From sales, after the visit to the mower maker.

They build ride-on mowers and need an electromagnetic clutch and brake with a V pulley, to sit on the crankshaft and drive the blade belt. They want 60,000 a year. To win the order we must make it for 38 euros or less.

It must hold 75 N m once bedded in, hot, on 12 V; a charging mower gives 14 V. The belt pulls sideways with up to 1,500 N. The engine runs to 3,600 rpm, anticlockwise seen from the bolt end. With the current off, even through a broken wire, the blades must stop within 5 s; they amount to 0.03 kg m² at the shaft. The air reaches 60 °C, with wet grass and hosing. Dealers make no adjustments, and test by resistance, expecting 2 to 4 ohms.

Fixed by the mower:
- Shaft 25.4 mm, ground 0.02 to 0.04 mm under size, 1/4 in keyway, 45 mm beyond its shoulder. Its 7/16-20 bolt, with a hard washer, is tightened to 78 N m, while a 1 3/8 in spanner holds the clutch.
- A or B belt; pulley about 130 mm outside; belt centre 70 mm from the shoulder, within 1 mm.
- An 8 mm chassis pin, parallel to the shaft and 82 mm from it, for anything that must not turn. The engine shakes 0.5 mm either way against it. It stands 41° to one side or the other of the line opposite the harness, depending on the mower.
- Harness ending in two 6.3 mm tabs set in a T, 250 mm away by the wire's route. Leads get torn, so one must be replaceable alone, and stand an 80 N tug.
- Room from the axis: 105 mm within 60° of that line, 80 mm elsewhere, wires aside. Towards the engine, 15 mm past the shoulder.
- Mass: 4.1 kg at most.

We have presses, lathes, grinders, heading, moulding, winding, welding, gear cutting and coating, and suppliers for castings, forgings, sintered parts, magnets, rubber, springs, bearings and electrical parts.

## Design

**Torque, stopping and clamping**

I design for 80 N m, a little over the 75 asked. A friction disc that suits a 130 mm pulley rubs at a mean radius of about 40 mm. Bedded-in steel faces give a friction coefficient of about 0.45, so the magnet must press with 80 / (0.45 x 0.040) = 4.4 kN.

3,600 rpm is 377 rad/s, so stopping in 5 s takes 0.03 x 377 / 5 = 2.3 N m. The bolt clamps with about 78 / (0.2 x 0.0111) = 35 kN, and everything between its head and the shaft's shoulder must bear that.

**The field beside the pulley, and standing still**

The shortest layout puts the groove round the magnet. But the field shell is 127 mm across and the groove 17.7 mm deep, which makes a 162 mm pulley where the deck wants 130. So the field sits next to the engine and the pulley beyond it. The pulley's floor reaches back in a deep well to meet the armature.

A coil that turned with the shaft would need slip rings, which wet grass would wear. I let it stand still on its own bearing, at the price of two extra air gaps of 0.3 mm: shell to rotor, and pole ring to hub. The chassis pin enters one of two open slots in the shell's flange, one for each pin position. They are 9.5 mm wide, which leaves 0.75 mm each side for the engine's 0.5 mm of shake.

**Copper against resistance**

I would like 4 A/mm² in a moulded-in coil. At 12 V that fixes the wire's length whatever its thickness: 12 / (0.0175 x 4) = 171 m. In this field that makes 640 turns of 0.88 mm wire, with 4.95 ohms, which a dealer would take for a fault.

To come down to 4 ohms, 171 m needs a 0.75 mm² wire. That is 128 cm³ of copper in a space of 145 cm³, which can't be wound. A larger field would take over a fifth more copper, the dearest material here. The price aim decides: I keep the smaller coil and allow it 4.6 A/mm². The winding is 550 turns of 0.95 mm wire, which fills 0.72 of its space and weighs 0.94 kg. It has 4.95 x (0.88 / 0.95)⁴ = 3.65 ohms and takes 3.3 A and 39 W cold.

**Six crossings of the flux**

Staggered rows of slots in rotor and armature send the flux across the friction face six times. Two crossings of the same flux would pull far less. I estimate 4.8 kN hot, and count nothing for the ampere-turns that the thicker wire adds.

The shell is drawn from 4.76 mm plate, because its floor carries all the flux. Round the pole ring's hole the turned floor offers 2π x 26.75 x 4.6 = 773 mm². The estimated pull takes about 1.2 mWb, which is 1.6 T there. A 3.4 mm floor would offer 571 mm² and reach 2.1 T, where soft steel is saturated.

**Three leaves in tension**

The armature must move 0.5 mm and pass on the torque without play. A spline would rattle and need return springs as well, so three leaf springs do both jobs. Each pulls along a line 25.3 mm from the axis: 80 / (3 x 0.0253) = 1,050 N. At the rivet hole that is 1,050 / (7.8 x 0.76) = 177 MPa. They are set to pull the armature lightly off the rotor, with about 6 N at rest.

**Braking on a dead wire**

Stiffly preloaded leaves could press the armature on a brake. For 125 N they would need 3 mm of preload, and with the stroke would bend to about 850 MPa. Two ferrite magnets do it instead. They sit on the flange, on the side where there is 105 mm of room, and draw the armature's rim against two steel shoes. I estimate 125 N, so the brake gives 0.45 x 131 x 0.064 = 3.8 N m.

Stainless rivets and bushes hold the shoes. Two steel posts of 43 mm² could carry 0.15 mWb past a magnet that gives only about 0.17. The bushes also set the stroke. They are sorted by length and chosen for each clutch, so a dealer has nothing to adjust.

**A groove from two pressings**

A V groove is an undercut for a press. A cast iron pulley avoids the joint, but with 5 mm walls it weighs about 1.1 kg against 0.6 kg for sheet, and brings the clutch to 4.3 kg. So the pulley is drawn from 2.28 mm sheet, and a 3 mm cheek is pushed up to a step in its wall and laser welded. A drawn cup, welded and riveted to the pulley's floor, holds the bearing 3.3 mm from the belt's centre plane, where 1,500 N tilts it with only 5 N m. This bearing turns within itself only while the pulley is slipping or braked.

**One bolt through the stack**

The bolt clamps spacer, pulley bearing, hub and field bearing by their inner rings. The narrowest section, an inner ring under its ball groove, is 162 mm² and sees 216 MPa, which hardened bearing steel bears. The softer hub's nose has 187 mm² of contact and sees 187 MPa, where handbooks allow about 260 on soft steel. The spacer stops 3.1 mm short of the shaft's end, so the clamping force can't bypass the stack. The key is formed in the hub: 80 N m at 11.1 mm is 7.2 kN, or about 35 MPa in shear.

**A lead that can be changed**

The coil ends at two tabs in a moulded socket, and a separate latching lead runs to the mower's tabs. The socket is sunk 2.5 mm into a window of the shell. With its plug it then stands 12.8 mm past the shoulder; on the shell's surface it would take 15.3.

**Making and building it**

At 60,000 a year press tools pay, so shell, rotor, armature, shoes, leaves, terminals and pulley parts are stamped or drawn. Only working faces are turned or ground. The hub is cold forged and broached, the spacer sintered, the pole ring turned from tube, and rivets and bushes are headed. Bobbin, coil cover and magnet sleeves are moulded in glass-filled nylon. Bearings (one type for both places), plugs, contacts and sleeving are bought.

1. Stake the pole ring into the shell. Wind and solder the coil, set it in, mould the cover round it, then press in and stake the field bearing.
2. Press the rotor on the hub and stake it.
3. Weld and coat the pulley, press in its bearing, and rivet on leaves and armature.
4. Stack the three groups and press the spacer through the bearing into the hub.
5. Gauge the gap, choose bushes, and rivet the shoes last, because they overlap the armature.
6. Spin the pulley against the brake until its faces are run in.

**Against the brief**

The model that follows lacks a sealed plug and socket, a boot for the T plug and thicker sheet for the pulley, and can't be released without them.

- Torque, 75 N m hot: to be tested. The estimate is 0.45 x 4,800 x 0.040 = 86 N m. New faces, at 0.3, give only about 58, so the clutch must be bedded in.
- Stop within 5 s: to be tested. By the estimate, 3.0 s bedded in and 4.5 s new. That leaves a tenth for heat, which weakens ferrite, and for wet faces. The brake must be run in before delivery, and needs larger magnets if it then fails hot and wet.
- Speed, 3,600 rpm: to be tested. The leaves are laid so that they pull when the engine turns anticlockwise.
- Belt pull, 1,500 N: to be tested. Soft sheet can yield at 140 MPa, and a 1.9 mm cheek would see about 200. The cheek is therefore 3 mm thick, for 200 x (1.9 / 3)² = 80 MPa. The pulley's own flank, of 2.28 mm, sees 200 x (1.9 / 2.28)² = 139 MPa. That leaves no margin, so before release the pulley needs thicker sheet too; 3 mm would bring it to 80 MPa for about 0.12 kg more. The test must then show that it doesn't bend open.
- Resistance, 2 to 4 ohms: met cold, at 3.65. Above 44 °C the winding passes 4 ohms, so dealers must let the clutch cool before they measure. The mower maker has yet to be asked whether they can; if not, the coil needs fewer turns of thicker wire.
- 60 °C air: to be tested. I expect the coil to settle near 101 °C at 12 V, and higher at 14 V. About 10 °C of that is the price of the dealers' figure.
- Wet grass and hosing: missed at the plugs, which aren't sealed, and the friction gap is open. The bearings are sealed and the winding is moulded in. Still to be worked out are a plug and socket sealed round the mouth and at each wire, and a rubber boot that closes the T plug over the mower's own connector, whose outline we need. The torque must be tested wet too.
- No adjustment: met, but a hot clutch stops pulling in at a gap of about 0.8 mm, and must then be changed whole.
- Shaft, bolt and spanner: met, with an 11.5 mm hole and flats of 34.8 mm.
- Pulley and belt line: met, 131 mm and 70.4 mm.
- Pin: met, 0.75 mm each side.
- Room: met as drawn, 94 mm on the pin's side, 72 elsewhere and 12.8 towards the engine. The sealed plug and socket may add only 2.2 mm there, which is still to be shown.
- Mass: met, 3.8 kg, or 3.9 with the thicker pulley.
- Lead: met for reach, with 277 mm of wire between the plugs, and for replacement. The 80 N tug is to be tested.
- Cost, 38 euros: not costed, which must be done piece by piece before we make an offer. The pressings, ferrite magnets, shared bearing and smaller coil serve it.

design.py (build123d, millimetres) builds the pieces and their assembly, and ends with product, the parts list, where each made piece names the folder of its shop programs. Its other words: bodies: what moves as one, the first standing still; joins: how the copies of a body hold; joints: a tree, each at 0 in the pose drawn; flexible: thin and springy; stops: copies that meet at the end of a range; springs: their two ends; order: each copy with the way it comes from, and how far; show: about six seconds of the product at work; stands: false if it is held, hung or bolted down; mounted: what a wall, door or bench holds; set: formed after fitting; beside: lies by the product; part_of: the larger machine; in_place: wound, tied or threaded where it sits; yearly: how many are made in a year; spec: the ratings, loads, sizes and flows of such a product; harnesses: wires and cables with their ends, holds and runs, cut to length.

FILE: design.py
"""Electromagnetic PTO clutch-brake with V pulley for a ride-on mower, and its adapter lead."""
from math import atan2, cos, degrees, dist, radians, sin, tan

from build123d import *

# The pieces of the stack are drawn about the shaft's axis, at the heights where they sit.
SHAFT_D, KEY_W, KEY_H = 25.4, 6.3, 3.2  # 1 in crankshaft with a 1/4 in keyway
BORE, BEARING_BORE = SHAFT_D, SHAFT_D + 0.02  # hub and field bearing slide onto the shaft, which is ground 0.02 to 0.04 under size
BOLT_HOLE = 11.5  # takes the 7/16-20 UNF crankshaft bolt
BEARING_D, BEARING_W, RACE_D, SEAL_D, BALL_D = 47, 12, 31, 41, 6.75  # 6005 with a 1 in bore, for both field and pulley
PRESS, GRIP, SLIP = 0.02, 0.03, 0.1  # on the diameter; the bearings sit N7 and k5
PLATE = 3.42  # 10 gauge sheet
UP = (Align.CENTER, Align.CENTER, Align.MIN)
DOWN = (Align.CENTER, Align.CENTER, Align.MAX)

# Field
BACK_Z, FLANGE_Z, FLANGE_T = 11.1, 38.5, 3.4
SHELL_R, SHELL_CORNER, SHELL_FLARE = 63.5, 11, 2.5
SHELL_T, FLOOR_Z, FLOOR_R = 4.76, 15.7, 56.8  # 3/16 in plate: a thinner floor would saturate
SHELL_BORE_R, LEDGE_Z, RADIAL_GAP = 60.8, 23, 0.3  # bored true for the rotor's rim
LOCK_R, LOCK_Z, LOCK_W = 59.3, 20, 1.6  # groove that keys the coil's cover
LIP_R, FLANGE_R, LIP_ANGLE, FINGER_ANGLE = SHELL_R + SHELL_FLARE, 94, 57, 47
PIN_SLOT_W, PIN_SLOT_R, PIN_SLOT_ANGLE = 9.5, 72.5, 41  # for an 8 mm anti-rotation pin
POLE_Z, POLE_NECK, POLE_CHAMFER, FIELD_BEARING_Z = 9.1, 53.5, 0.4, 11.5
POLE_D, POLE_BORE, POLE_TOP = 57, 43.5, 38.8
POLE_SHOULDER = FIELD_BEARING_Z + BEARING_W
BEARING_STAKES, BEARING_STAKE_ANGLE, STAKE_D = 12, 6, 3
SHELL_STAKES, SHELL_STAKE_ANGLE, STAKE_PAIR, STAKE_W = 6, 33, 9, 5  # in pairs
BOBBIN_WALL, BOBBIN_DRAFT, BOBBIN_CORNER = 0.9, 0.25, 0.6
BOBBIN_FOOT, FOOT_DRAFT = 1.55, 0.5  # the lower flange is deep enough at the barrel for the sleeved start
COIL_R, COVER_WALL, COVER_TOP = 55.8, 1, 38.3
BOBBIN_R, COIL_Z, COIL_TOP = POLE_D / 2 + SLIP, FLOOR_Z + BOBBIN_FOOT, POLE_TOP - BOBBIN_WALL
BARREL_R, COVER_R = BOBBIN_R + BOBBIN_WALL + BOBBIN_DRAFT, COIL_R + COVER_WALL
TURNS, WIRE_D, COPPER = 550, 0.95, 0.0175  # 28 nested layers; ohms of a metre of 1 mm2
VOLTS, OHMS = 12, COPPER * TURNS * (BARREL_R + COIL_R) / 1000 / (WIRE_D / 2) ** 2  # cold
MOST_AMPS = round(14 / OHMS, 1)  # cold, while the mower charges at 14 V
SOCKET_X, SOCKET_L, SOCKET_W, SOCKET_H, ROOF_Z, ROOF_EDGE = 36, 25, 25.6, 10.5, 3.1, 1.6
GUARD_L, GUARD_EDGE = 2.4, 0.6
CATCH_Y, CATCH_L, CATCH_W, CATCH_LAND = -3.5, 8, 2.8, 2
MOUTH_DEPTH, MOUTH_PLAY, MOUTH_CHAMFER = 18.7, 0.5, 0.4
WINDOW_X, WINDOW_R, WINDOW_W = 37, 59.1, 22.6  # in the shell's floor; the socket is sunk in it
BLOCK_X, BLOCK_L, BLOCK_W, BLOCK_H = 45, 14, 17, 2.1  # the bobbin's terminal block
END_D, END_SLOT, END_BEND = 1.4, 1.6, 3.7  # the winding's ends in their sleeves
BLADE_W, BLADE_T, BLADE_PITCH, BLADE_L, BLADE_TIP = 4.8, 0.76, 9.5, 13.5, 1  # 4.8 x 0.8 tabs from the nearest strip
TAIL_X, TANG_Z, TANG_L, TANG_H = 39.8, 11.4, 2.6, 1.6  # the wire is wrapped twice on the terminal's tang
BLADE_Z, MOUTH_X = ROOF_Z + SOCKET_H / 2, SOCKET_X + SOCKET_L
END_X, END_Y = TAIL_X + (BLADE_T + WIRE_D) / 2, -BLADE_W / 2 - END_SLOT  # where the wire meets the tang
COIL_START, COIL_FINISH = (BARREL_R, END_Y + BLADE_PITCH / 2), (COIL_R, END_Y - BLADE_PITCH / 2)

# Input
ROTOR_Z, GAP = 42.5, 0.5  # friction face, and the armature's stroke
ROTOR_WEB, ROTOR_SKIRT, ROTOR_CORNER = 3.2, 18, 4.9
ROTOR_R = SHELL_BORE_R - RADIAL_GAP
ROTOR_DRAWN_R = ROTOR_R + 0.2
SLOT_W, ROTOR_SLOTS = 3.5, 4
ROTOR_ROWS = [(30.8, 0, 5), (42.4, 45, 4), (53.8, 0, 3.5)]  # radius, first bridge, its width; with the armature's rows they make six poles
HUB_SEAT, HUB_PRESS, HUB_TUBE, NOSE_D, NOSE_H = 39, 0.06, 35, 32, 1  # the noses bear on the inner rings only
HUB_STAKES, NOTCH_W, NOTCH_H, TONGUE_H, LEAD_IN = 8, 3.5, 1.8, 2.4, 0.4
HUB_BODY, HUB_Z = POLE_BORE - 2 * RADIAL_GAP, FIELD_BEARING_Z + BEARING_W
WEB_Z, HUB_SEAT_TOP = ROTOR_Z - ROTOR_WEB, ROTOR_Z + 2.8
HEAD_D, HEAD_FLATS, HEAD_Z, HEAD_H, FLATS_ANGLE = 40.5, 34.8, 87.5, 9, -7.5  # flats for a 1 3/8 in spanner
SHANK_L = 25  # it leaves 48 mm of bore for the crankshaft

# Output
ARMATURE_R, ARMATURE_T, ARMATURE_Z = 65.5, 3.3, ROTOR_Z + GAP
ARMATURE_TOP = ARMATURE_Z + ARMATURE_T
OUTER_ROW, ARMATURE_SLOTS, BRIDGE, FIRST_BRIDGE = 48.1, 3, 5, 30
ARMATURE_BORE, INNER_ROW, INNER_BRIDGE = 50, 36.6, 11
SPRINGS, SPRING_ANGLE, SPRING_SPAN = 3, 208, 92  # in tension when the engine turns anticlockwise, seen from the pulley
ARMATURE_RIVET_R, PULLEY_RIVET_R, ACCESS_D = 37.5, 35.5, 9
SPRING_W, SPRING_T, SPRING_END, SPRING_CORNER = 13, 0.76, 6, 2
SPRING_PAD, SPRING_BEND_R, SPRING_PRELOAD = 6, 8, 0.15  # so light that the magnets keep the armature flat on the shoes
RIVET_D, RIVET_HOLE, TAIL, SPRING_TAIL = 5, 5.2, (7, 2.1), (8.5, 1.8)  # the upset tails, across and high
RIVET_HEAD_D, RIVET_HEAD_H, COUNTERSINK, WEAR = 8, 1.6, 9.6, 1
PULLEY_R, PULLEY_T, PULLEY_Z, PULLEY_LIP = 65.5, 2.28, 50, 3.7
GROOVE_Z, GROOVE_W, GROOVE_ANGLE = 81.9, 15.6, 36  # A-B combination V-belt groove (4L, 5L)
WELL_R, STEP_ANGLE, CHEEK_T, CHEEK_LIP = 45.5, 40, 3, 4.8  # a thinner cheek would yield under the belt
PULLEY_BORE, CHEEK_BEND = 50, 2.4
CHEEK_Z = GROOVE_Z - GROOVE_W / 2 - CHEEK_LIP
CUP_TOP, CUP_T, CUP_DRAWN_R, CUP_FLANGE_R, CUP_HOLE = 87.5, 3.04, 23.25, 41, 43.5
CUP_Z, SEAT_Z = PULLEY_Z + PULLEY_T, 84.6
CUP_STAKES, CUP_LUG, CUP_LEDGE, CUP_RELIEF = 6, 0.6, 2.2, 48
PULLEY_BEARING_Z, SHANK_Z = SEAT_Z - BEARING_W, SEAT_Z - SHANK_L
HUB_TOP = PULLEY_BEARING_Z
# The spacer's shank has a lead-in, carries the pulley bearing, and is pressed on into the hub.
SHANK = [(BORE / 2 - 0.3, SHANK_Z), ((BORE + GRIP) / 2, SHANK_Z + 1), ((BORE + GRIP) / 2, SEAT_Z)]

# Brake: each shoe is drawn with x outward from the shaft
SHOE_ANGLE, SHOE_IN_R, SHOE_OUT, SHOE_W, SHOE_TOE, EAR_R = 17, 62, 91.5, 29, 4, 6.3
SHOE_RIVETS = [(74, 14), (85, -14)]
MAGNET_X, MAGNET_L, MAGNET_W, MAGNET_PLAY = 79.5, 21, 25, 0.7
BUSH_D, BUSH_H = 7.5, ARMATURE_TOP - FLANGE_Z  # the bushes carry the shoes and set the gap
MAGNET_H, SLEEVE_H, SLEEVE_WALL = BUSH_H - 0.1, BUSH_H, 1.6
BRAKE_HEAD_D, BRAKE_HEAD_H = 10.5, 1.7

# Lead
PLUG_L, PLUG_W, PLUG_H, LATCH_W, LATCH_Y = 29, 20, 8, 11, -1
TEE_L, TEE_W, TEE_H, TEE_LEG = 35, 12, 6.5, 15
TEE_TAB = 6.3  # the DIN 46244 6.3 x 0.8 tabs of the mower's harness
BRAID_D, BRAID_BORE = 9.5, 8.5
LEAD_WIRE, LEAD_L = 2.9, 277  # AWG16, and its length between the plugs
LEAD_PATH = [(-95.5, 135, 5.5), (-101.5, 62.5, 5), (-103, -1, 5), (-98.5, -58, 5), (-93, -96, 6.5), (-88, -123, 9.5)]


def polar(r, angle):
    return r * cos(radians(angle)), r * sin(radians(angle))


# Pressings: the corners (r, z) of the underside from the axis outward, and the radius at each bend.
FLANK = radians(GROOVE_ANGLE / 2)
SLOPE, ROOT_R, COLLAR_R = tan(FLANK), WELL_R + PULLEY_T, WELL_R + CHEEK_T
RIM_TOP, RIM_LOW = GROOVE_Z + GROOVE_W / 2, GROOVE_Z - GROOVE_W / 2 - CHEEK_T / cos(FLANK)
KNEE_Z = RIM_LOW + (PULLEY_R - COLLAR_R) * SLOPE
# The cone of the pulley's step lies on the cheek's bend, and so sets the groove's width.
STEP_Z = KNEE_Z - CHEEK_BEND * (1 + sin(FLANK)) / cos(FLANK) + (CHEEK_BEND + CHEEK_T) * tan(radians(STEP_ANGLE / 2))
SHELL_FORM = ([(POLE_NECK / 2 - 1, BACK_Z), (SHELL_R, BACK_Z), (SHELL_R, FLANGE_Z - FLANGE_T), (FLANGE_R + 3, FLANGE_Z - FLANGE_T)],
              [SHELL_CORNER, SHELL_FLARE], SHELL_T)
ROTOR_FORM = ([(HUB_SEAT / 2 - 1, WEB_Z), (ROTOR_DRAWN_R - PLATE, WEB_Z), (ROTOR_DRAWN_R - PLATE, ROTOR_Z - ROTOR_SKIRT)],
              [ROTOR_CORNER - PLATE], PLATE)
PULLEY_FORM = ([(PULLEY_BORE / 2, PULLEY_Z), (WELL_R, PULLEY_Z), (WELL_R, STEP_Z), (ROOT_R, STEP_Z + PULLEY_T / tan(radians(STEP_ANGLE))),
                (ROOT_R, RIM_TOP - (PULLEY_R - ROOT_R) * SLOPE), (PULLEY_R, RIM_TOP), (PULLEY_R, RIM_TOP + PULLEY_LIP)],
               [4.4, 3, 4, 3, 3.5], PULLEY_T)
CHEEK_FORM = ([(COLLAR_R, CHEEK_Z), (COLLAR_R, KNEE_Z), (PULLEY_R - CHEEK_T, RIM_LOW + CHEEK_T * SLOPE), (PULLEY_R - CHEEK_T, CHEEK_Z)],
              [CHEEK_BEND, 1], CHEEK_T)
CUP_FORM = ([(CUP_HOLE / 2 - 3, CUP_TOP - CUP_T), (CUP_DRAWN_R, CUP_TOP - CUP_T), (CUP_DRAWN_R, CUP_Z), (CUP_FLANGE_R, CUP_Z)],
            [1.5, CUP_T + 2], CUP_T)

ARMATURE_RIVETS = [polar(ARMATURE_RIVET_R, SPRING_ANGLE + i * 360 / SPRINGS) for i in range(SPRINGS)]
PULLEY_RIVETS = [polar(PULLEY_RIVET_R, SPRING_ANGLE - SPRING_SPAN + i * 360 / SPRINGS) for i in range(SPRINGS)]
SPRING_L, SPRING_RISE = dist(ARMATURE_RIVETS[0], PULLEY_RIVETS[0]), PULLEY_Z - SPRING_T - ARMATURE_TOP
SPRING_PLACES = [Location((*a, ARMATURE_TOP), degrees(atan2(p[1] - a[1], p[0] - a[0]))) for a, p in zip(ARMATURE_RIVETS, PULLEY_RIVETS)]
BRAKE_PLACES = [Rot(Z=180 + SHOE_ANGLE), Rot(Z=180 - SHOE_ANGLE) * Rot(X=180)]  # the second lies turned over, with its other pole up
BRAKE_RIVETS = [tuple((place * Pos(p)).position)[:2] for place in BRAKE_PLACES for p in SHOE_RIVETS]
TERMINAL_PLACES = [Pos(Y=side * BLADE_PITCH / 2) for side in (1, -1)]


def section(corners, radii, thickness):
    """The cut through a bent sheet, in the XZ plane."""
    with BuildSketch(Plane.XZ) as cut:
        with BuildLine():
            FilletPolyline(corners, radius=radii)
            offset(amount=thickness, side=Side.LEFT)
        make_face()
    return cut.sketch


def outline(*corners):
    """A half section through the corners (r, z), in the XZ plane."""
    with BuildSketch(Plane.XZ) as cut:
        Polygon(*corners, align=None)
    return cut.sketch


def slot_row(count, r, bridge_at, bridge):
    """Evenly spaced arc slots that steer the flux."""
    pitch, between = 360 / count, degrees((bridge + SLOT_W) / r)
    with BuildSketch() as row:
        for i in range(count):
            SlotArc(CenterArc((0, 0), r, bridge_at + i * pitch + between / 2, pitch - between, mode=Mode.PRIVATE), SLOT_W)
    return row.sketch


def rotor_slots():
    return [slot for row in ROTOR_ROWS for slot in slot_row(ROTOR_SLOTS, *row).faces()]


def armature_slots():
    """The inner row has its bridges at the rivets, and widens where the pulley's rivets are reached."""
    with BuildSketch() as inner:
        add(slot_row(ARMATURE_SLOTS, INNER_ROW, SPRING_ANGLE, INNER_BRIDGE))
        with Locations(PULLEY_RIVETS):
            Circle(ACCESS_D / 2)
    return slot_row(ARMATURE_SLOTS, OUTER_ROW, FIRST_BRIDGE, BRIDGE).faces() + inner.faces()


def shell_plan():
    """The trimmed rim: a narrow lip all round, and the brake flange with its two pin slots."""
    with BuildSketch() as plan:
        with BuildLine():
            for side in (1, -1):
                Line(polar(LIP_R, 180 + side * LIP_ANGLE), polar(FLANGE_R, 180 + side * FINGER_ANGLE))
            CenterArc((0, 0), LIP_R, LIP_ANGLE - 180, 360 - 2 * LIP_ANGLE)
            CenterArc((0, 0), FLANGE_R, 180 - FINGER_ANGLE, 2 * FINGER_ANGLE)
        make_face()
        fillet(plan.vertices().group_by(Axis.X)[-1], 7)
        fillet(plan.vertices().group_by(Axis.X)[0], 4)
        for angle in (180 - PIN_SLOT_ANGLE, 180 + PIN_SLOT_ANGLE):
            with Locations(polar(FLANGE_R, angle)):
                SlotCenterToCenter(2 * (FLANGE_R - PIN_SLOT_R), PIN_SLOT_W, rotation=angle, mode=Mode.SUBTRACT)
    return plan.sketch


def shell_window():
    with BuildSketch() as window:
        with Locations((WINDOW_X, 0)):
            Rectangle(SHELL_R, WINDOW_W, align=(Align.MIN, Align.CENTER))
        Circle(WINDOW_R, mode=Mode.INTERSECT)
        fillet(window.vertices(), 2)
    return window.sketch


def make_field_shell():
    with BuildPart() as shell:
        revolve(section(*SHELL_FORM))
        extrude(shell_plan(), FLANGE_Z, dir=(0, 0, 1), mode=Mode.INTERSECT)
        with BuildSketch(Plane.XZ):  # turned floor, wall and groove
            for r, z in ((FLOOR_R, FLOOR_Z), (SHELL_BORE_R, LEDGE_Z)):
                with Locations((0, z)):
                    RectangleRounded(r, FLANGE_Z, 0.4, align=Align.MIN)
            with Locations((0, LOCK_Z)):
                Rectangle(LOCK_R, LOCK_W, align=Align.MIN)
        revolve(mode=Mode.SUBTRACT)
        with BuildSketch():
            Circle(POLE_NECK / 2)
            with Locations(BRAKE_RIVETS):
                Circle(RIVET_HOLE / 2)
            add(shell_window())
        extrude(amount=FLANGE_Z + 1, mode=Mode.SUBTRACT)
    return shell.part


def make_pole_ring(staked=True):
    seat, neck = (BEARING_D - PRESS) / 2, (POLE_NECK - SLIP) / 2
    with BuildPart() as ring:
        revolve(outline((seat, POLE_Z), (neck, POLE_Z), (neck, FLOOR_Z), (POLE_D / 2, FLOOR_Z), (POLE_D / 2, POLE_TOP),
                        (POLE_BORE / 2, POLE_TOP), (POLE_BORE / 2, POLE_SHOULDER), (seat, POLE_SHOULDER)))
        ends = ring.edges().group_by(Axis.Z)
        chamfer(ends[0] + ends[-1], POLE_CHAMFER)
        if staked:
            with BuildSketch(Plane.XZ), Locations((neck, BACK_Z), (seat, FIELD_BEARING_Z)):
                Rectangle(0.3, 0.7, align=DOWN[1:])  # swaged all round
            revolve()
            with Locations((0, 0, FIELD_BEARING_Z)), PolarLocations(seat, BEARING_STAKES, BEARING_STAKE_ANGLE):
                Cylinder(STAKE_D / 2, 1, align=DOWN)  # lugs over the bearing
                with Locations((0, 0, -1)):
                    Cylinder(STAKE_D / 2, 2, align=DOWN, mode=Mode.SUBTRACT)
            for angle in (SHELL_STAKE_ANGLE - STAKE_PAIR, SHELL_STAKE_ANGLE + STAKE_PAIR):
                with Locations((0, 0, BACK_Z)), PolarLocations(neck, SHELL_STAKES, angle):
                    Box(1.4, STAKE_W, 1.3, align=DOWN)  # lugs over the shell
                    with Locations((0, 0, -1.3)):
                        Box(2, STAKE_W, 2, align=DOWN, mode=Mode.SUBTRACT)
    return ring.part


def ball_track(play):
    return Pos(Z=BEARING_W / 2) * Solid.make_torus((RACE_D + SEAL_D) / 4, BALL_D / 2 + play)


def make_bearing_ring(bore, outside):
    with BuildPart() as ring:
        Cylinder(outside / 2, BEARING_W, align=UP)
        Hole(bore / 2)
        chamfer(ring.edges().filter_by(GeomType.CIRCLE), 0.3)
        add(ball_track(0.03), mode=Mode.SUBTRACT)  # deep groove
    return ring.part


def make_bearing_seals():
    """Rubber seals, with the balls and cage between them, as one ring"""
    with BuildPart() as seals:
        with Locations((0, 0, 0.4)):
            Cylinder(SEAL_D / 2, BEARING_W - 0.8, align=UP)
        Hole(RACE_D / 2 + 0.03)
        add(ball_track(0))
        with Locations((0, 0, 0.4), (0, 0, BEARING_W - 0.4)):
            Torus(RACE_D / 2 + 0.8, 0.3, mode=Mode.SUBTRACT)  # crease of the lip
    return seals.part


def make_terminal():
    low = BLADE_Z - BLADE_T / 2
    with BuildPart() as terminal:
        extrude(section([(TAIL_X - BLADE_T / 2, FLOOR_Z), (TAIL_X - BLADE_T / 2, low), (TAIL_X + BLADE_L, low)], [2 * BLADE_T], BLADE_T),
                BLADE_W / 2, both=True)
        chamfer(terminal.edges().filter_by(Axis.Z).group_by(Axis.X)[-1], BLADE_TIP)
        with Locations((TAIL_X, -(BLADE_W + TANG_L) / 2, TANG_Z)):
            Box(BLADE_T, TANG_L, TANG_H)
    return terminal.part


def terminals():
    return [place * make_terminal() for place in TERMINAL_PLACES]


def make_coil():
    with BuildPart() as coil:
        revolve(outline((COIL_R, COIL_Z - FOOT_DRAFT), (COIL_R, COIL_TOP), (BARREL_R, COIL_TOP - BOBBIN_DRAFT), (BARREL_R, COIL_Z)))
        fillet(coil.edges().filter_by(GeomType.CIRCLE).sort_by(SortBy.RADIUS)[:2], BOBBIN_CORNER)
    return coil.part


def make_bobbin():
    outward = (Align.MIN, *DOWN[1:])
    with BuildPart() as bobbin:
        revolve(outline((BOBBIN_R + BOBBIN_DRAFT, FLOOR_Z), (COIL_R, FLOOR_Z), (COIL_R, POLE_TOP), (BOBBIN_R, POLE_TOP)))
        fillet(bobbin.edges().filter_by(GeomType.CIRCLE).sort_by(SortBy.RADIUS)[:2], BOBBIN_CORNER + BOBBIN_WALL)
        add(make_coil(), mode=Mode.SUBTRACT)
        with BuildSketch(Plane.XY.offset(FLOOR_Z)), Locations((BLOCK_X, 0)):
            RectangleRounded(BLOCK_L, BLOCK_W, 1)
        extrude(amount=-BLOCK_H, taper=1)
        with Locations((BARREL_R + BOBBIN_CORNER, COIL_START[1], COIL_Z), (WINDOW_X, COIL_FINISH[1], COIL_Z)):
            Box(COIL_R, END_SLOT, BOBBIN_FOOT + BLOCK_H, align=outward, mode=Mode.SUBTRACT)  # each end is laid in from the rim
        with Locations(TERMINAL_PLACES), Locations((TAIL_X, 0, FLOOR_Z)):
            Box(BLADE_T - GRIP, BLADE_W - 2 * GRIP, BLOCK_H, align=DOWN, mode=Mode.SUBTRACT)  # grips the terminal's tail
    return bobbin.part


def coil_end_way(x, y):
    """An end of the winding runs in its slot under the layers, and bends down through the window to its tang."""
    slot = [Vector(r, y, COIL_Z - END_D / 2 - FOOT_DRAFT * (r - BARREL_R) / (COIL_R - BARREL_R)) for r in (x, END_X)]
    return *slot, Vector(END_X, y, TANG_Z - TANG_H / 2)


def coil_end_rooms():
    """What the two ends keep free of the cover's melt, square in section"""
    with BuildPart(mode=Mode.PRIVATE) as rooms:
        for x, y in (COIL_START, COIL_FINISH):
            with BuildLine():
                path = FilletPolyline(*coil_end_way(x, y), radius=END_BEND)
            with BuildSketch(Plane(path @ 0, x_dir=(0, 1, 0), z_dir=path % 0)):
                Rectangle(END_SLOT + SLIP, END_SLOT + SLIP)
            sweep()
            with Locations((TAIL_X, y, TANG_Z)):
                Box(BLADE_T + 2 * WIRE_D, END_SLOT + SLIP, TANG_H + 2 * WIRE_D)  # the soldered wrap
    return rooms.solids()


def socket_mouth():
    with BuildPart() as mouth:
        for lead_in, depth, taper in ((0, MOUTH_DEPTH, 0.55), (MOUTH_CHAMFER, MOUTH_CHAMFER + 0.1, 45)):
            with BuildSketch(Plane.YZ.offset(MOUTH_X)), Locations((0, BLADE_Z)):
                RectangleRounded(PLUG_W + MOUTH_PLAY + 2 * lead_in, PLUG_H + MOUTH_PLAY + 2 * lead_in, 0.8 + lead_in)
            extrude(amount=-depth, taper=taper)
    return mouth.part


def make_coil_cover():
    """Moulded in the shell: it encloses the winding and its joints, fills the window, and forms the socket outside."""
    base, inside = Plane.XY.offset(ROOF_Z + SOCKET_H), BARREL_R + BOBBIN_CORNER
    with BuildPart() as cover:
        with BuildSketch(base), Locations((SOCKET_X + (GUARD_EDGE + SOCKET_L) / 2, 0)):
            Rectangle(SOCKET_L - GUARD_EDGE, SOCKET_W)
        extrude(amount=-SOCKET_H, taper=1)
        fillet(cover.edges().group_by(Axis.Z)[0].filter_by(Axis.X), ROOF_EDGE)
        with BuildSketch(base), Locations((SOCKET_X + GUARD_L / 2, 0)):
            RectangleRounded(GUARD_L, SOCKET_W, GUARD_EDGE + 0.3)  # guard for the latch's tip
        extrude(amount=-SOCKET_H - ROOF_Z, taper=0.6)
        fillet(cover.edges().group_by(Axis.Z)[0], GUARD_EDGE)
        with BuildSketch(Plane.XZ.offset(-CATCH_Y)) as catch, Locations((MOUTH_X, ROOF_Z)):  # catch for the plug's latch
            Polygon((-0.5, 0), (-CATCH_L, 0), (-CATCH_L, -ROOF_Z), (CATCH_LAND - CATCH_L, -ROOF_Z), align=None)
            fillet(catch.vertices().group_by(Axis.Y)[0], 0.4)
        extrude(amount=CATCH_W / 2, both=True)
        extrude(Pos(Z=BACK_Z) * shell_window(), COIL_Z - BACK_Z, dir=(0, 0, 1))
        revolve(outline((inside, FLOOR_Z), (SHELL_BORE_R - 1, FLOOR_Z), (SHELL_BORE_R - 1, LEDGE_Z), (COVER_R, LEDGE_Z),
                        (COVER_R - 0.15, COVER_TOP), (inside, COVER_TOP)))
        for hollow in (make_field_shell(), make_coil(), make_bobbin(), socket_mouth(), *terminals(), *coil_end_rooms()):
            add(hollow, mode=Mode.SUBTRACT)
    return cover.part


def key_section(width, height):
    with BuildSketch() as key:
        with Locations((SHAFT_D / 2, 0)):
            RectangleRounded(2 * height, width, 0.4)
    return key.sketch


def hub_bore():
    with BuildSketch() as bore:
        Circle(BORE / 2)
        add(key_section(KEY_W, KEY_H), mode=Mode.SUBTRACT)
    return bore.sketch


def make_hub(staked=True):
    """The crankshaft's bolt clamps it between the inner rings of the two bearings."""
    mouth, nose, tube = BORE / 2 + LEAD_IN, NOSE_D / 2, HUB_TUBE / 2
    body, seat = HUB_BODY / 2, (HUB_SEAT + HUB_PRESS) / 2
    with BuildPart() as hub:
        revolve(outline((0, HUB_Z + mouth), (mouth, HUB_Z), (nose, HUB_Z), (nose + NOSE_H, HUB_Z + NOSE_H), (body, HUB_Z + NOSE_H),
                        (body, WEB_Z), (seat, WEB_Z), (seat, HUB_SEAT_TOP - LEAD_IN), (seat - LEAD_IN, HUB_SEAT_TOP),
                        (tube, HUB_SEAT_TOP), (tube, HUB_TOP - tube + nose), (nose, HUB_TOP), (mouth, HUB_TOP), (0, HUB_TOP - mouth)))
        extrude(hub_bore(), HUB_TOP, dir=(0, 0, 1), mode=Mode.SUBTRACT)
        if staked:
            with Locations((0, 0, ROTOR_Z)), PolarLocations(seat, HUB_STAKES):
                Box(2 * NOTCH_H - 0.2, NOTCH_W, TONGUE_H, align=DOWN)  # tongue in the rotor's notch
                Box(2 * NOTCH_H - 0.2, NOTCH_W + 1.5, 0.6, align=UP)  # lip over its face
                with Locations((0, 0, 0.6)):
                    Box(3.6, NOTCH_W + 1.5, 3, align=UP, mode=Mode.SUBTRACT)
    return hub.part


def rotor_bore(d):
    with BuildSketch() as bore:
        Circle(d / 2)
        with PolarLocations(HUB_SEAT / 2 - NOTCH_H, HUB_STAKES):
            RectangleRounded(4 * NOTCH_H, NOTCH_W + SLIP, 0.2)
    return bore.sketch


def make_rotor():
    with BuildPart() as rotor:
        revolve(section(*ROTOR_FORM))
        Cylinder(ROTOR_R, ROTOR_Z, align=UP, mode=Mode.INTERSECT)
        extrude(rotor_bore(HUB_SEAT).faces() + rotor_slots(), ROTOR_Z, dir=(0, 0, 1), mode=Mode.SUBTRACT)
    return rotor.part


def make_spacer(ground=True):
    with BuildPart() as spacer:
        with BuildSketch(Plane.XY.offset(HEAD_Z)):
            Circle(HEAD_D / 2)
            Rectangle(HEAD_FLATS, HEAD_D + 1, rotation=FLATS_ANGLE, mode=Mode.INTERSECT)
        extrude(amount=HEAD_H)
        with BuildSketch(Plane.XY.offset(SEAT_Z)):
            Circle(NOSE_D / 2)  # collar on the inner ring
        extrude(amount=HEAD_Z - SEAT_Z)
        with BuildSketch(Plane.XY.offset(SEAT_Z)):
            Circle(BORE / 2 + 0.15)  # shank, grooved for the hub's key
            add(key_section(KEY_W + 0.3, KEY_H + 0.3), mode=Mode.SUBTRACT)
        extrude(amount=-SHANK_L)
        if ground:
            revolve(outline(*SHANK, (BORE, SEAT_Z), (BORE, SHANK_Z)), mode=Mode.SUBTRACT)
        with Locations((0, 0, HEAD_Z)):
            Hole(BOLT_HOLE / 2)
    return spacer.part


def make_armature():
    with BuildPart() as armature:
        with BuildSketch(Plane.XY.offset(ARMATURE_Z)):
            Circle(ARMATURE_R)
            Circle(ARMATURE_BORE / 2, mode=Mode.SUBTRACT)
            add(armature_slots(), mode=Mode.SUBTRACT)
        extrude(amount=ARMATURE_T)
        with Locations([Location((*p, ARMATURE_Z), (180, 0, 0)) for p in ARMATURE_RIVETS]):
            CounterSinkHole(RIVET_HOLE / 2, COUNTERSINK / 2, counter_sink_angle=90)
    return armature.part


def make_leaf_spring():
    """From the armature's rivet at the origin to the pulley's rivet."""
    corners = [(-SPRING_END, 0), (SPRING_PAD, 0), (SPRING_L - SPRING_PAD, SPRING_RISE), (SPRING_L + SPRING_END, SPRING_RISE)]
    with BuildPart() as spring:
        extrude(section(corners, [SPRING_BEND_R + SPRING_T, SPRING_BEND_R], SPRING_T), SPRING_W / 2, both=True)
        ends = spring.edges().filter_by(Axis.Z).group_by(Axis.X)
        fillet(ends[0] + ends[-1], SPRING_CORNER)
        with Locations((0, 0), (SPRING_L, 0)):
            Hole(RIVET_HOLE / 2)
    return spring.part


def make_rivet(head, grip, upset, tail_size=TAIL):
    """Head (r, z) about z = 0, shank upward; before it is upset, the tail has the same volume."""
    r, (d, h) = RIVET_D / 2, tail_size
    tail = [(r, grip), (d / 2, grip), (d / 2, grip + h)] if upset else [(r, grip + h * (d / RIVET_D) ** 2)]
    with BuildPart() as rivet:
        revolve(outline((0, head[0][1]), *head, *tail, (0, tail[-1][1])))
        ends = rivet.edges().filter_by(GeomType.CIRCLE).group_by(Axis.Z)
        fillet(ends[0] + ends[-1], 0.3)
    return rivet.part


def make_armature_rivet(upset=True):  # sunk deeper than the friction face wears
    edge = WEAR + 0.4
    rim, cone = COUNTERSINK / 2 - edge, (COUNTERSINK - RIVET_D) / 2
    return make_rivet([(rim, WEAR), (rim, edge), (RIVET_D / 2, cone)], ARMATURE_T + SPRING_T, upset, SPRING_TAIL)


def make_pulley_rivet(upset=True):
    return make_rivet([(RIVET_HEAD_D / 2, -RIVET_HEAD_H), (RIVET_HEAD_D / 2, 0), (RIVET_D / 2, 0)], SPRING_T + PULLEY_T + CUP_T, upset)


def make_brake_rivet(upset=True):
    return make_rivet([(BRAKE_HEAD_D / 2, -BRAKE_HEAD_H), (BRAKE_HEAD_D / 2, 0), (RIVET_D / 2, 0)], PLATE + BUSH_H + FLANGE_T, upset)


def make_brake_bush():
    with BuildPart() as bush:
        Cylinder(BUSH_D / 2, BUSH_H, align=UP)
        Hole(RIVET_HOLE / 2)
    return bush.part


def make_pulley():
    with BuildPart() as pulley:
        revolve(section(*PULLEY_FORM))
        with Locations(PULLEY_RIVETS):
            Cylinder(RIVET_HOLE / 2, STEP_Z, align=UP, mode=Mode.SUBTRACT)
    return pulley.part


def make_pulley_cheek():
    # The groove's lower flank; its collar is welded on under the step in the pulley's wall
    with BuildPart() as cheek:
        revolve(section(*CHEEK_FORM))
    return cheek.part


def make_bearing_cup(staked=True):
    with BuildPart() as cup:
        revolve(section(*CUP_FORM))
        Hole(CUP_HOLE / 2)
        Cylinder((BEARING_D - PRESS) / 2, SEAT_Z, align=UP, mode=Mode.SUBTRACT)
        Cylinder(CUP_RELIEF / 2, PULLEY_BEARING_Z - CUP_LEDGE, align=UP, mode=Mode.SUBTRACT)  # leads to the seat
        with Locations(PULLEY_RIVETS):
            Hole(RIVET_HOLE / 2)
        if staked:
            with Locations((0, 0, PULLEY_BEARING_Z)), PolarLocations((BEARING_D - PRESS) / 2, CUP_STAKES):
                Box(2 * CUP_LUG, STAKE_W, 1, align=DOWN)  # lugs behind the bearing
                with Locations((0, 0, -1)):
                    Box(2 * CUP_LUG, STAKE_W, CUP_LEDGE - 1, align=DOWN, mode=Mode.SUBTRACT)
    return cup.part


def shoe_plan():
    half, heel, ear = SHOE_W / 2, SHOE_IN_R - 6, SHOE_RIVETS[0][0]
    with BuildSketch() as plan:
        Polygon((heel, -half), (SHOE_OUT, -half), (SHOE_OUT, half), (ear, half), (ear, half + SHOE_TOE), (heel, half + SHOE_TOE), align=None)
        with Locations(SHOE_RIVETS):
            Circle(EAR_R)
        Circle(SHOE_IN_R, mode=Mode.SUBTRACT)
        corners = [v for v in plan.vertices() if v.X < SHOE_OUT - 2 or v.Y > 0]
        fillet(corners, 2.2)
    return plan.sketch


def make_brake_shoe():
    with BuildPart() as shoe:
        extrude(shoe_plan(), PLATE / 2, both=True)
        fillet(shoe.edges().filter_by(Axis.Z, reverse=True), 0.4)
        with Locations(SHOE_RIVETS):
            Hole(RIVET_HOLE / 2)
    return shoe.part


def magnet_plan():
    """Six sides: two corners give way to the bushes."""
    x, y, side, end = MAGNET_L / 2, MAGNET_W / 2, 3.5, 6.3
    with BuildSketch() as plan:
        with Locations((MAGNET_X, 0)):
            Polygon((-x, -y), (-side, -y), (x, end - y), (x, y), (side, y), (-x, y - end), align=None)
        fillet(plan.vertices(), 1)
    return plan.sketch


def make_magnet():
    with BuildPart() as magnet:
        extrude(magnet_plan(), MAGNET_H / 2, both=True)
    return magnet.part


def make_magnet_sleeve():
    with BuildPart() as sleeve:
        with BuildSketch(Plane.XY.offset(-SLEEVE_H / 2)):
            with Locations((MAGNET_X, 0)):
                RectangleRounded(MAGNET_L + 2 * SLEEVE_WALL, MAGNET_W + 2 * SLEEVE_WALL, 1)
            with Locations(SHOE_RIVETS):
                Circle(EAR_R - 1)
        extrude(amount=SLEEVE_H, taper=0.6)
        with BuildSketch(Plane.XY.offset(-SLEEVE_H / 2)):
            with Locations((MAGNET_X, 0)):
                RectangleRounded(MAGNET_L + MAGNET_PLAY, MAGNET_W + MAGNET_PLAY, 1)  # pocket
            with Locations(SHOE_RIVETS):
                Circle(BUSH_D / 2 + 1, mode=Mode.SUBTRACT)
        extrude(amount=SLEEVE_H, taper=0.6, mode=Mode.SUBTRACT)
        with Locations(SHOE_RIVETS):
            Hole((BUSH_D + SLIP) / 2)
    return sleeve.part


# The lead's bought parts, each drawn along x from the end where the wires go in.
CONTACT_L, CONTACT_W, CONTACT_H, CONTACT_SUNK, BARB = 10, 7, 4, 1, 0.5  # the receptacle
PLUG_CONTACTS = [Pos(CONTACT_SUNK, side * BLADE_PITCH / 2) for side in (1, -1)]  # they meet the terminals of the same numbers
TEE_CONTACTS = [Pos(CONTACT_SUNK, TEE_LEG / 2), Pos(CONTACT_SUNK, -TEE_H / 2) * Rot(X=90)]
PLUG_PLACE = Plane((-85.5, -132, 12.2), x_dir=(0.1, -0.965, 0.245), z_dir=(-0.8, -0.225, -0.56)).location
TEE_PLACE = Location((-93, 141.5, 6), (0, 0, 83))


def make_contact(tab, housing):
    """A tab receptacle for a housing of that length, crimped on conductor and insulation"""
    neck = housing - 2 * CONTACT_SUNK - CONTACT_L
    with BuildPart() as contact:
        with Locations((neck + CONTACT_L / 2, 0)):
            Box(CONTACT_L, CONTACT_W, CONTACT_H)
        with BuildSketch(), Locations((neck + 2 * BARB, 0)):
            Trapezoid(CONTACT_W + 2 * BARB, 4 * BARB, 70, rotation=-90)  # barbs lock it in the housing
        extrude(amount=CONTACT_H / 4, both=True)
        with Locations((neck + CONTACT_L / 2, 0)):
            Box(CONTACT_L, tab + SLIP, BLADE_T, mode=Mode.SUBTRACT)
        with BuildSketch(Plane.YZ):
            Circle(LEAD_WIRE / 2 + 0.4)
            Circle(LEAD_WIRE / 2, mode=Mode.SUBTRACT)
        extrude(amount=neck)
    return contact.part


def make_latch_plug():
    top, catch = PLUG_H / 2, PLUG_L - MOUTH_DEPTH + CATCH_L + 0.3
    with BuildPart() as plug:
        with BuildSketch(Plane.YZ):
            RectangleRounded(PLUG_W, PLUG_H, 0.8)
        extrude(amount=PLUG_L)
        chamfer(plug.edges().group_by(Axis.X)[-1], 0.4)
        with BuildSketch(Plane.YZ), GridLocations(BLADE_PITCH, 0, 2, 1):
            Rectangle(CONTACT_W, PLUG_H - 2.4)
        extrude(amount=PLUG_L, mode=Mode.SUBTRACT)
        with BuildSketch(Plane.XZ.offset(-LATCH_Y)) as arm, Locations((0, top)):
            Polygon((4, 0), (7, 0), (7, 3), (PLUG_L - 2, 1.5), (PLUG_L - 2, 3.9), (4, 5.6), align=None)
            fillet(arm.vertices().group_by(Axis.X)[-1], 1)
        extrude(amount=LATCH_W / 2, both=True)
        with Locations((catch, CATCH_Y, top)):
            Box(11, CATCH_W + 0.6, 8, align=(Align.MAX, *UP[1:]), mode=Mode.SUBTRACT)  # window for the socket's catch
        with Locations(PLUG_CONTACTS):
            add(make_contact(BLADE_W, PLUG_L), mode=Mode.SUBTRACT)  # pockets for the barbs
    return plug.part


def make_tee_plug():
    with BuildPart() as plug:
        with BuildSketch(Plane.YZ):
            with Locations((TEE_LEG / 2 - 0.5, 0)):
                RectangleRounded(TEE_LEG + 1, TEE_H, 1)
            with Locations((-TEE_H / 2, 0)):
                RectangleRounded(TEE_H, TEE_W, 1)
        extrude(amount=TEE_L)
        for place, width in zip(TEE_CONTACTS, (TEE_LEG, TEE_W)):
            with Locations(place):
                Box(TEE_L, width - 2.6, CONTACT_H, mode=Mode.SUBTRACT)
                Box(2 * TEE_L, CONTACT_W, CONTACT_H, mode=Mode.SUBTRACT)  # the front half guides the receptacle
                add(make_contact(TEE_TAB, TEE_L), mode=Mode.SUBTRACT)  # pockets for the barbs
    return plug.part


def make_lead_sleeve():
    """A stiff braid that lies loose on the two wires, captive between the plugs."""
    with BuildPart() as sleeve:
        with BuildLine():
            path = Spline(LEAD_PATH)
        with BuildSketch(Plane(path @ 0, z_dir=path % 0)):
            Circle(BRAID_D / 2)
            Circle(BRAID_BORE / 2, mode=Mode.SUBTRACT)
        sweep()
    return sleeve.part

if __name__ == "__main__":
    magnet_level, sleeve_level, shoe_level = Pos(Z=FLANGE_Z + MAGNET_H / 2), Pos(Z=FLANGE_Z + SLEEVE_H / 2), Pos(Z=ARMATURE_TOP + PLATE / 2)
    assembly = Compound(children=[
        Location() * make_field_shell(),  # Field shell-1
        Location() * make_pole_ring(),  # Pole ring-1
        Pos(Z=FIELD_BEARING_Z) * make_bearing_ring(SEAL_D, BEARING_D),  # Field bearing outer ring-1
        Pos(Z=FIELD_BEARING_Z) * make_bearing_seals(),  # Field bearing seals-1
        Pos(Z=FIELD_BEARING_Z) * make_bearing_ring(BEARING_BORE, RACE_D),  # Field bearing inner ring-1
        Pos(Z=PULLEY_BEARING_Z) * make_bearing_ring(SEAL_D, BEARING_D),  # Pulley bearing outer ring-1
        Pos(Z=PULLEY_BEARING_Z) * make_bearing_seals(),  # Pulley bearing seals-1
        Pos(Z=PULLEY_BEARING_Z) * make_bearing_ring(BEARING_BORE, RACE_D),  # Pulley bearing inner ring-1
        Location() * make_bobbin(),  # Bobbin-1
        Location() * make_coil(),  # Coil-1
        Location() * make_coil_cover(),  # Coil cover-1
        *[place * make_terminal() for place in TERMINAL_PLACES],  # Terminal
        Location() * make_hub(),  # Hub-1
        Location() * make_rotor(),  # Rotor-1
        Location() * make_spacer(),  # Spacer-1
        Location() * make_armature(),  # Armature-1
        *[place * make_leaf_spring() for place in SPRING_PLACES],  # Leaf spring
        *[Pos(*p, ARMATURE_Z) * make_armature_rivet() for p in ARMATURE_RIVETS],  # Armature rivet
        *[Pos(*p, PULLEY_Z - SPRING_T) * make_pulley_rivet() for p in PULLEY_RIVETS],  # Pulley rivet
        Location() * make_pulley(),  # Pulley-1
        Location() * make_pulley_cheek(),  # Pulley cheek-1
        Location() * make_bearing_cup(),  # Bearing cup-1
        *[magnet_level * place * make_magnet() for place in BRAKE_PLACES],  # Magnet
        *[sleeve_level * place * make_magnet_sleeve() for place in BRAKE_PLACES],  # Magnet sleeve
        *[Pos(*p, FLANGE_Z) * make_brake_bush() for p in BRAKE_RIVETS],  # Brake bush
        *[shoe_level * place * make_brake_shoe() for place in BRAKE_PLACES],  # Brake shoe
        *[Pos(*p, ARMATURE_TOP + PLATE) * Rot(X=180) * make_brake_rivet() for p in BRAKE_RIVETS],  # Brake rivet
        PLUG_PLACE * make_latch_plug(),  # Latch plug-1
        TEE_PLACE * make_tee_plug(),  # T plug-1
        *[PLUG_PLACE * place * make_contact(BLADE_W, PLUG_L) for place in PLUG_CONTACTS],  # Latch plug contact
        *[TEE_PLACE * place * make_contact(TEE_TAB, TEE_L) for place in TEE_CONTACTS],  # T plug contact
        Location() * make_lead_sleeve(),  # Lead sleeve-1
    ])


def copies(name, count):
    return [f"{name}-{i + 1}" for i in range(count)]


def coil_end(name, net, colour, end, length, terminal):
    """The winding's own wire: sleeved, laid in its slot, wrapped on the tang and soldered lead-free. The cover is moulded round it."""
    layer, corner, joint = coil_end_way(*end)
    out = (corner - layer).normalized()
    return {"name": name, "after": "Coil-1",
            "ends": {"coil": {"on": "Coil-1", "by": "lead", "at": layer + out * END_D, "out": out},
                     "tang": {"on": terminal, "by": "solder", "at": joint, "out": [0, 0, 1]}},
            "runs": [{"via": ["coil", length, corner, "tang"], "dressed": True}],
            "wires": [[net, "coil.1", "tang.1", f"0.7 mm2 enamelled, in a {colour} PTFE sleeve", MOST_AMPS]]}


def lead_end(plug, place, contacts, tab, keyed):
    """A plug of the lead; its housing goes on after the wires are drawn through the sleeve."""
    pins, axes = [(place * contact).position for contact in contacts], Plane(place)
    return {"on": plug, "drawn": plug, "by": f"spade {tab}", "at": (pins[0] + pins[1]) / 2, "out": -axes.x_dir, "row": -axes.y_dir,
            "pins": {"1": pins[0], "2": pins[1]}, "fitted_in_place": True, "keyed": keyed}


BEARING = "sealed ball bearing 6005-2RS with 1 in bore, C4, high-temperature grease, 25.4 x 47 x 12"
LATCH_PLUG, TEE_PLUG = "two-way latching plug with crimp contacts, 15 A", "two-way T plug with crimp contacts, 15 A"
BRAID = f"varnished braided glass sleeving, {BRAID_BORE} bore, cut to {Spline(LEAD_PATH).length:.0f}"

product = {
    "name": "Electromagnetic PTO clutch-brake",
    "yearly": 60000,
    "part_of": "ride-on mower",
    "pieces": {
        "Field shell": {"folder": "field_shell", "material": "steel DC01", "finish": "zinc steel"},
        "Pole ring": {"folder": "pole_ring", "material": "mild steel S235", "finish": "zinc steel", "set": True},
        "Bobbin": {"folder": "bobbin", "material": "PA6-GF30", "finish": "black plastic"},
        "Coil": {"folder": "coil", "material": "copper winding", "finish": "copper"},
        "Coil cover": {"folder": "coil_cover", "material": "PA6-GF30", "finish": "black plastic"},
        "Terminal": {"folder": "terminal", "material": "brass C260", "finish": "tin"},
        "Hub": {"folder": "hub", "material": "cold-heading steel C10C", "finish": "steel", "set": True},
        "Rotor": {"folder": "rotor", "material": "steel DC01", "finish": "blackened steel"},
        "Spacer": {"folder": "spacer", "material": "sintered steel", "finish": "steel"},
        "Armature": {"folder": "armature", "material": "steel DC01", "finish": "blackened steel"},
        "Leaf spring": {"folder": "leaf_spring", "material": "spring steel", "finish": "blackened steel", "flexible": True},
        "Armature rivet": {"folder": "armature_rivet", "material": "cold-heading steel C10C", "finish": "zinc steel", "set": True},
        "Pulley rivet": {"folder": "pulley_rivet", "material": "cold-heading steel C10C", "finish": "zinc steel", "set": True},
        "Pulley": {"folder": "pulley", "material": "steel DC01", "finish": "black paint"},
        "Pulley cheek": {"folder": "pulley_cheek", "material": "steel DC01", "finish": "black paint"},
        "Bearing cup": {"folder": "bearing_cup", "material": "steel DC01", "finish": "black paint", "set": True},
        "Magnet": {"folder": "magnet", "material": "ceramic ferrite magnet", "finish": "dark grey"},
        "Magnet sleeve": {"folder": "magnet_sleeve", "material": "PA6-GF30", "finish": "black plastic"},
        "Brake bush": {"folder": "brake_bush", "material": "stainless steel 304", "finish": "stainless steel"},
        "Brake shoe": {"folder": "brake_shoe", "material": "steel DC01", "finish": "dark grey steel"},
        "Brake rivet": {"folder": "brake_rivet", "material": "stainless steel 304", "finish": "stainless steel", "set": True},
        "Field bearing outer ring": {"bought": BEARING, "material": "bearing steel 100Cr6", "finish": "steel", "grams": 38},
        "Field bearing seals": {"bought": BEARING, "finish": "#7a4034 plastic", "grams": 18},
        "Field bearing inner ring": {"bought": BEARING, "material": "bearing steel 100Cr6", "finish": "steel", "grams": 22},
        "Pulley bearing outer ring": {"bought": BEARING, "material": "bearing steel 100Cr6", "finish": "steel", "grams": 38},
        "Pulley bearing seals": {"bought": BEARING, "finish": "#7a4034 plastic", "grams": 18},
        "Pulley bearing inner ring": {"bought": BEARING, "material": "bearing steel 100Cr6", "finish": "steel", "grams": 22},
        "Latch plug": {"bought": LATCH_PLUG, "material": "PA6", "finish": "black plastic", "grams": 3},
        "Latch plug contact": {"bought": LATCH_PLUG, "material": "brass C260", "finish": "tin", "grams": 1},
        "T plug": {"bought": TEE_PLUG, "material": "PA6", "finish": "black plastic", "grams": 3},
        "T plug contact": {"bought": TEE_PLUG, "material": "brass C260", "finish": "tin", "grams": 1},
        "Lead sleeve": {"bought": BRAID, "material": "fabric", "finish": "black fabric", "grams": 6},
    },
    "bodies": {
        "field": [],  # it floats on its bearing, and the chassis pin keeps it from turning
        "input": ["Hub-1", "Rotor-1", "Spacer-1", "Field bearing inner ring-1", "Pulley bearing inner ring-1"],
        "pulley": ["Pulley-1", "Pulley cheek-1", "Bearing cup-1", "Pulley bearing outer ring-1", "Pulley bearing seals-1",
                   *copies("Pulley rivet", SPRINGS), *copies("Leaf spring", SPRINGS)],  # each leaf's far end moves with the armature
        "armature": ["Armature-1", *copies("Armature rivet", SPRINGS)],
    },
    "joins": [
        ["Pole ring-1", "Field shell-1", "stake"],
        ["Field bearing outer ring-1", "Pole ring-1", "press"],
        ["Pole ring-1", "Field bearing outer ring-1", "stake"],
        ["Coil-1", "Bobbin-1", "glue"],  # wound tight and varnished
        *[[terminal, "Bobbin-1", "press"] for terminal in copies("Terminal", 2)],
        *[["Coil cover-1", insert, "overmould"] for insert in ("Field shell-1", "Bobbin-1", "Coil-1", *copies("Terminal", 2))],
        ["Hub-1", "Rotor-1", "press"],
        ["Hub-1", "Rotor-1", "stake"],
        ["Spacer-1", "Pulley bearing inner ring-1", "press"],
        ["Spacer-1", "Hub-1", "press"],
        ["Pulley cheek-1", "Pulley-1", "weld"],  # pushed up to the step; laser seam round the collar
        ["Bearing cup-1", "Pulley-1", "weld"],  # spot welds between the rivets, in a jig that centres the groove on the bearing's seat
        ["Pulley bearing outer ring-1", "Bearing cup-1", "press"],
        ["Bearing cup-1", "Pulley bearing outer ring-1", "stake"],
        *[[rivet, "Bearing cup-1", "stake"] for rivet in copies("Pulley rivet", SPRINGS)],
        *[[rivet, "Armature-1", "stake"] for rivet in copies("Armature rivet", SPRINGS)],
        *[[rivet, "Field shell-1", "stake"] for rivet in copies("Brake rivet", 4)],  # orbitally riveted against the bushes
    ],
    "joints": [
        {"name": "engine", "type": "hinge", "on": "field", "moves": "input", "at": [0, 0, POLE_SHOULDER], "axis": [0, 0, 1]},
        {"name": "slip", "type": "hinge", "on": "input", "moves": "pulley", "at": [0, 0, PULLEY_BEARING_Z], "axis": [0, 0, 1]},
        # the coil draws the armature onto the rotor; the leaf springs and the magnets bring it back to the shoes
        # it is guided only by the leaves and tilts on the way, and wear lengthens its stroke
        {"name": "engage", "type": "slide", "on": "pulley", "moves": "armature", "at": [0, 0, ARMATURE_Z], "axis": [0, 0, -1],
         "range": [0, GAP]},
    ],
    "stops": [{"joint": "engage", "at": 0, "between": ["Armature-1", "Brake shoe-1"]},
              {"joint": "engage", "at": GAP, "between": ["Armature-1", "Rotor-1"]}],
    "springs": [{"copy": spring, "from": ["pulley", [*p, PULLEY_Z - SPRING_T / 2]], "to": ["armature", [*a, ARMATURE_TOP + SPRING_T / 2]]}
                for spring, p, a in zip(copies("Leaf spring", SPRINGS), PULLEY_RIVETS, ARMATURE_RIVETS)],
    "harnesses": [
        coil_end("Coil start", "GND", "black", COIL_START, 12.7, "Terminal-1"),
        coil_end("Coil finish", "+12V", "red", COIL_FINISH, 16.9, "Terminal-2"),
        # plugged in on the mower, whose fuse and PTO switch feed the red wire
        {"name": "Adapter lead",
         "ends": {"mower": lead_end("T plug-1", TEE_PLACE, TEE_CONTACTS, TEE_TAB, "tabs set in a T"),
                  "clutch": lead_end("Latch plug-1", PLUG_PLACE, PLUG_CONTACTS, BLADE_W, "latch on one side")},
         "runs": [["mower", LEAD_L, *LEAD_PATH, "clutch"]],
         "wires": [["GND", "mower.1", "clutch.1", "AWG16 GXL 125 C black", MOST_AMPS],
                   ["+12V", "mower.2", "clutch.2", "AWG16 GXL 125 C red", MOST_AMPS]]},
    ],
    "order": [
        {"put": ["Field shell-1"]},
        {"put": ["Pole ring-1"], "from": [0, 0, 1], "travel": 40},
        {"group": "coil", "steps": [{"put": ["Bobbin-1"]}, {"put": copies("Terminal", 2), "from": [0, 0, -1], "travel": 10},
                                    {"put": ["Coil-1"], "in_place": "wound"}]},  # both ends are soldered while the tangs stand free
        {"put": ["@coil"], "from": [0, 0, 1], "travel": 40},
        {"put": ["Coil cover-1"], "from": [0, 0, 1], "travel": 45},  # moulded in place
        {"put": ["Field bearing outer ring-1", "Field bearing seals-1", "Field bearing inner ring-1"], "from": [0, 0, -1], "travel": 25},
        {"group": "rotor", "steps": [{"put": ["Hub-1"]}, {"put": ["Rotor-1"], "from": [0, 0, 1], "travel": 65}]},
        {"put": ["@rotor"], "from": [0, 0, 1], "travel": 30},
        {"group": "output", "steps": [
            {"put": ["Pulley-1"]},
            {"put": ["Pulley cheek-1"], "from": [0, 0, -1], "travel": 35},
            {"put": ["Bearing cup-1"], "from": [0, 0, 1], "travel": 45},
            {"put": ["Pulley bearing outer ring-1", "Pulley bearing seals-1", "Pulley bearing inner ring-1"], "from": [0, 0, -1], "travel": 40},
            {"group": "armature", "steps": [
                {"put": ["Armature-1"]},
                {"put": copies("Leaf spring", SPRINGS), "from": [0, 0, 1], "travel": 10},
                {"put": copies("Armature rivet", SPRINGS), "from": [0, 0, -1], "travel": 15}]},
            {"put": ["@armature"], "from": [0, 0, -1], "travel": 15},
            {"put": copies("Pulley rivet", SPRINGS), "from": [0, 0, -1], "travel": 25}]},
        {"put": ["@output"], "from": [0, 0, 1], "travel": 45},
        {"put": ["Spacer-1"], "from": [0, 0, 1], "travel": 40},
        {"put": copies("Magnet sleeve", 2), "from": [0, 0, 1], "travel": 15},
        {"put": copies("Brake bush", 4), "from": [0, 0, 1], "travel": 15},  # sorted by length, and chosen for the gauged gap
        {"put": copies("Magnet", 2), "from": [0, 0, 1], "travel": 15},
        {"put": copies("Brake shoe", 2), "from": [-1, 0, 0], "travel": 45},
        {"put": copies("Brake rivet", 4), "from": [0, 0, 1], "travel": 25},
        {"put": ["Lead sleeve-1"], "from": [0, 0, 1], "travel": 30},  # the lead is made up aside, and packed with the clutch
        {"put": ["Latch plug-1", *copies("Latch plug contact", 2)], "from": [0, 0, 1], "travel": 30},
        {"put": ["T plug-1", *copies("T plug contact", 2)], "from": [0, 0, 1], "travel": 30},
    ],
    "show": [
        {"move": {"engine": 360, "slip": -360}, "seconds": 1.5, "steady": True},
        {"move": {"engage": GAP}, "seconds": 0.3},
        {"move": {"engine": 1080}, "seconds": 2.7, "steady": True},
        {"move": {"engage": 0}, "seconds": 0.3},
        {"move": {"engine": 1440, "slip": -720}, "seconds": 1.5, "steady": True},
    ],
    "stands": False,
    "mounted": ["Field bearing inner ring-1", "Spacer-1"],  # clamped between the crankshaft's shoulder and its bolt
    "beside": ["Latch plug-1", "T plug-1", *copies("Latch plug contact", 2), *copies("T plug contact", 2)],
    "spec": {
        "volts": VOLTS, "watts": round(VOLTS ** 2 / OHMS), "grams": 3790,
        # the hub has the key itself, not a keyway
        "mates": [["Hub-1", "keyed hub 1 in", [0, 0, HUB_Z], [0, 0, -1]], ["Pulley-1", "V pulley, A or B section"],
                  ["Field shell-1", "anti-rotation pin 8 mm"]],
        "loads": [{"joint": "engine", "newton_metres": 80},  # static, with bedded-in faces
                  {"on": "Pulley-1", "newtons": 1500, "way": [1, 0, 0], "at": [-ROOT_R, 0, GROOVE_Z]}],  # belt pull at that torque
        "work": [{"drive": "engage", "by": "motor", "out": "engage", "travel": GAP}],
    },
}
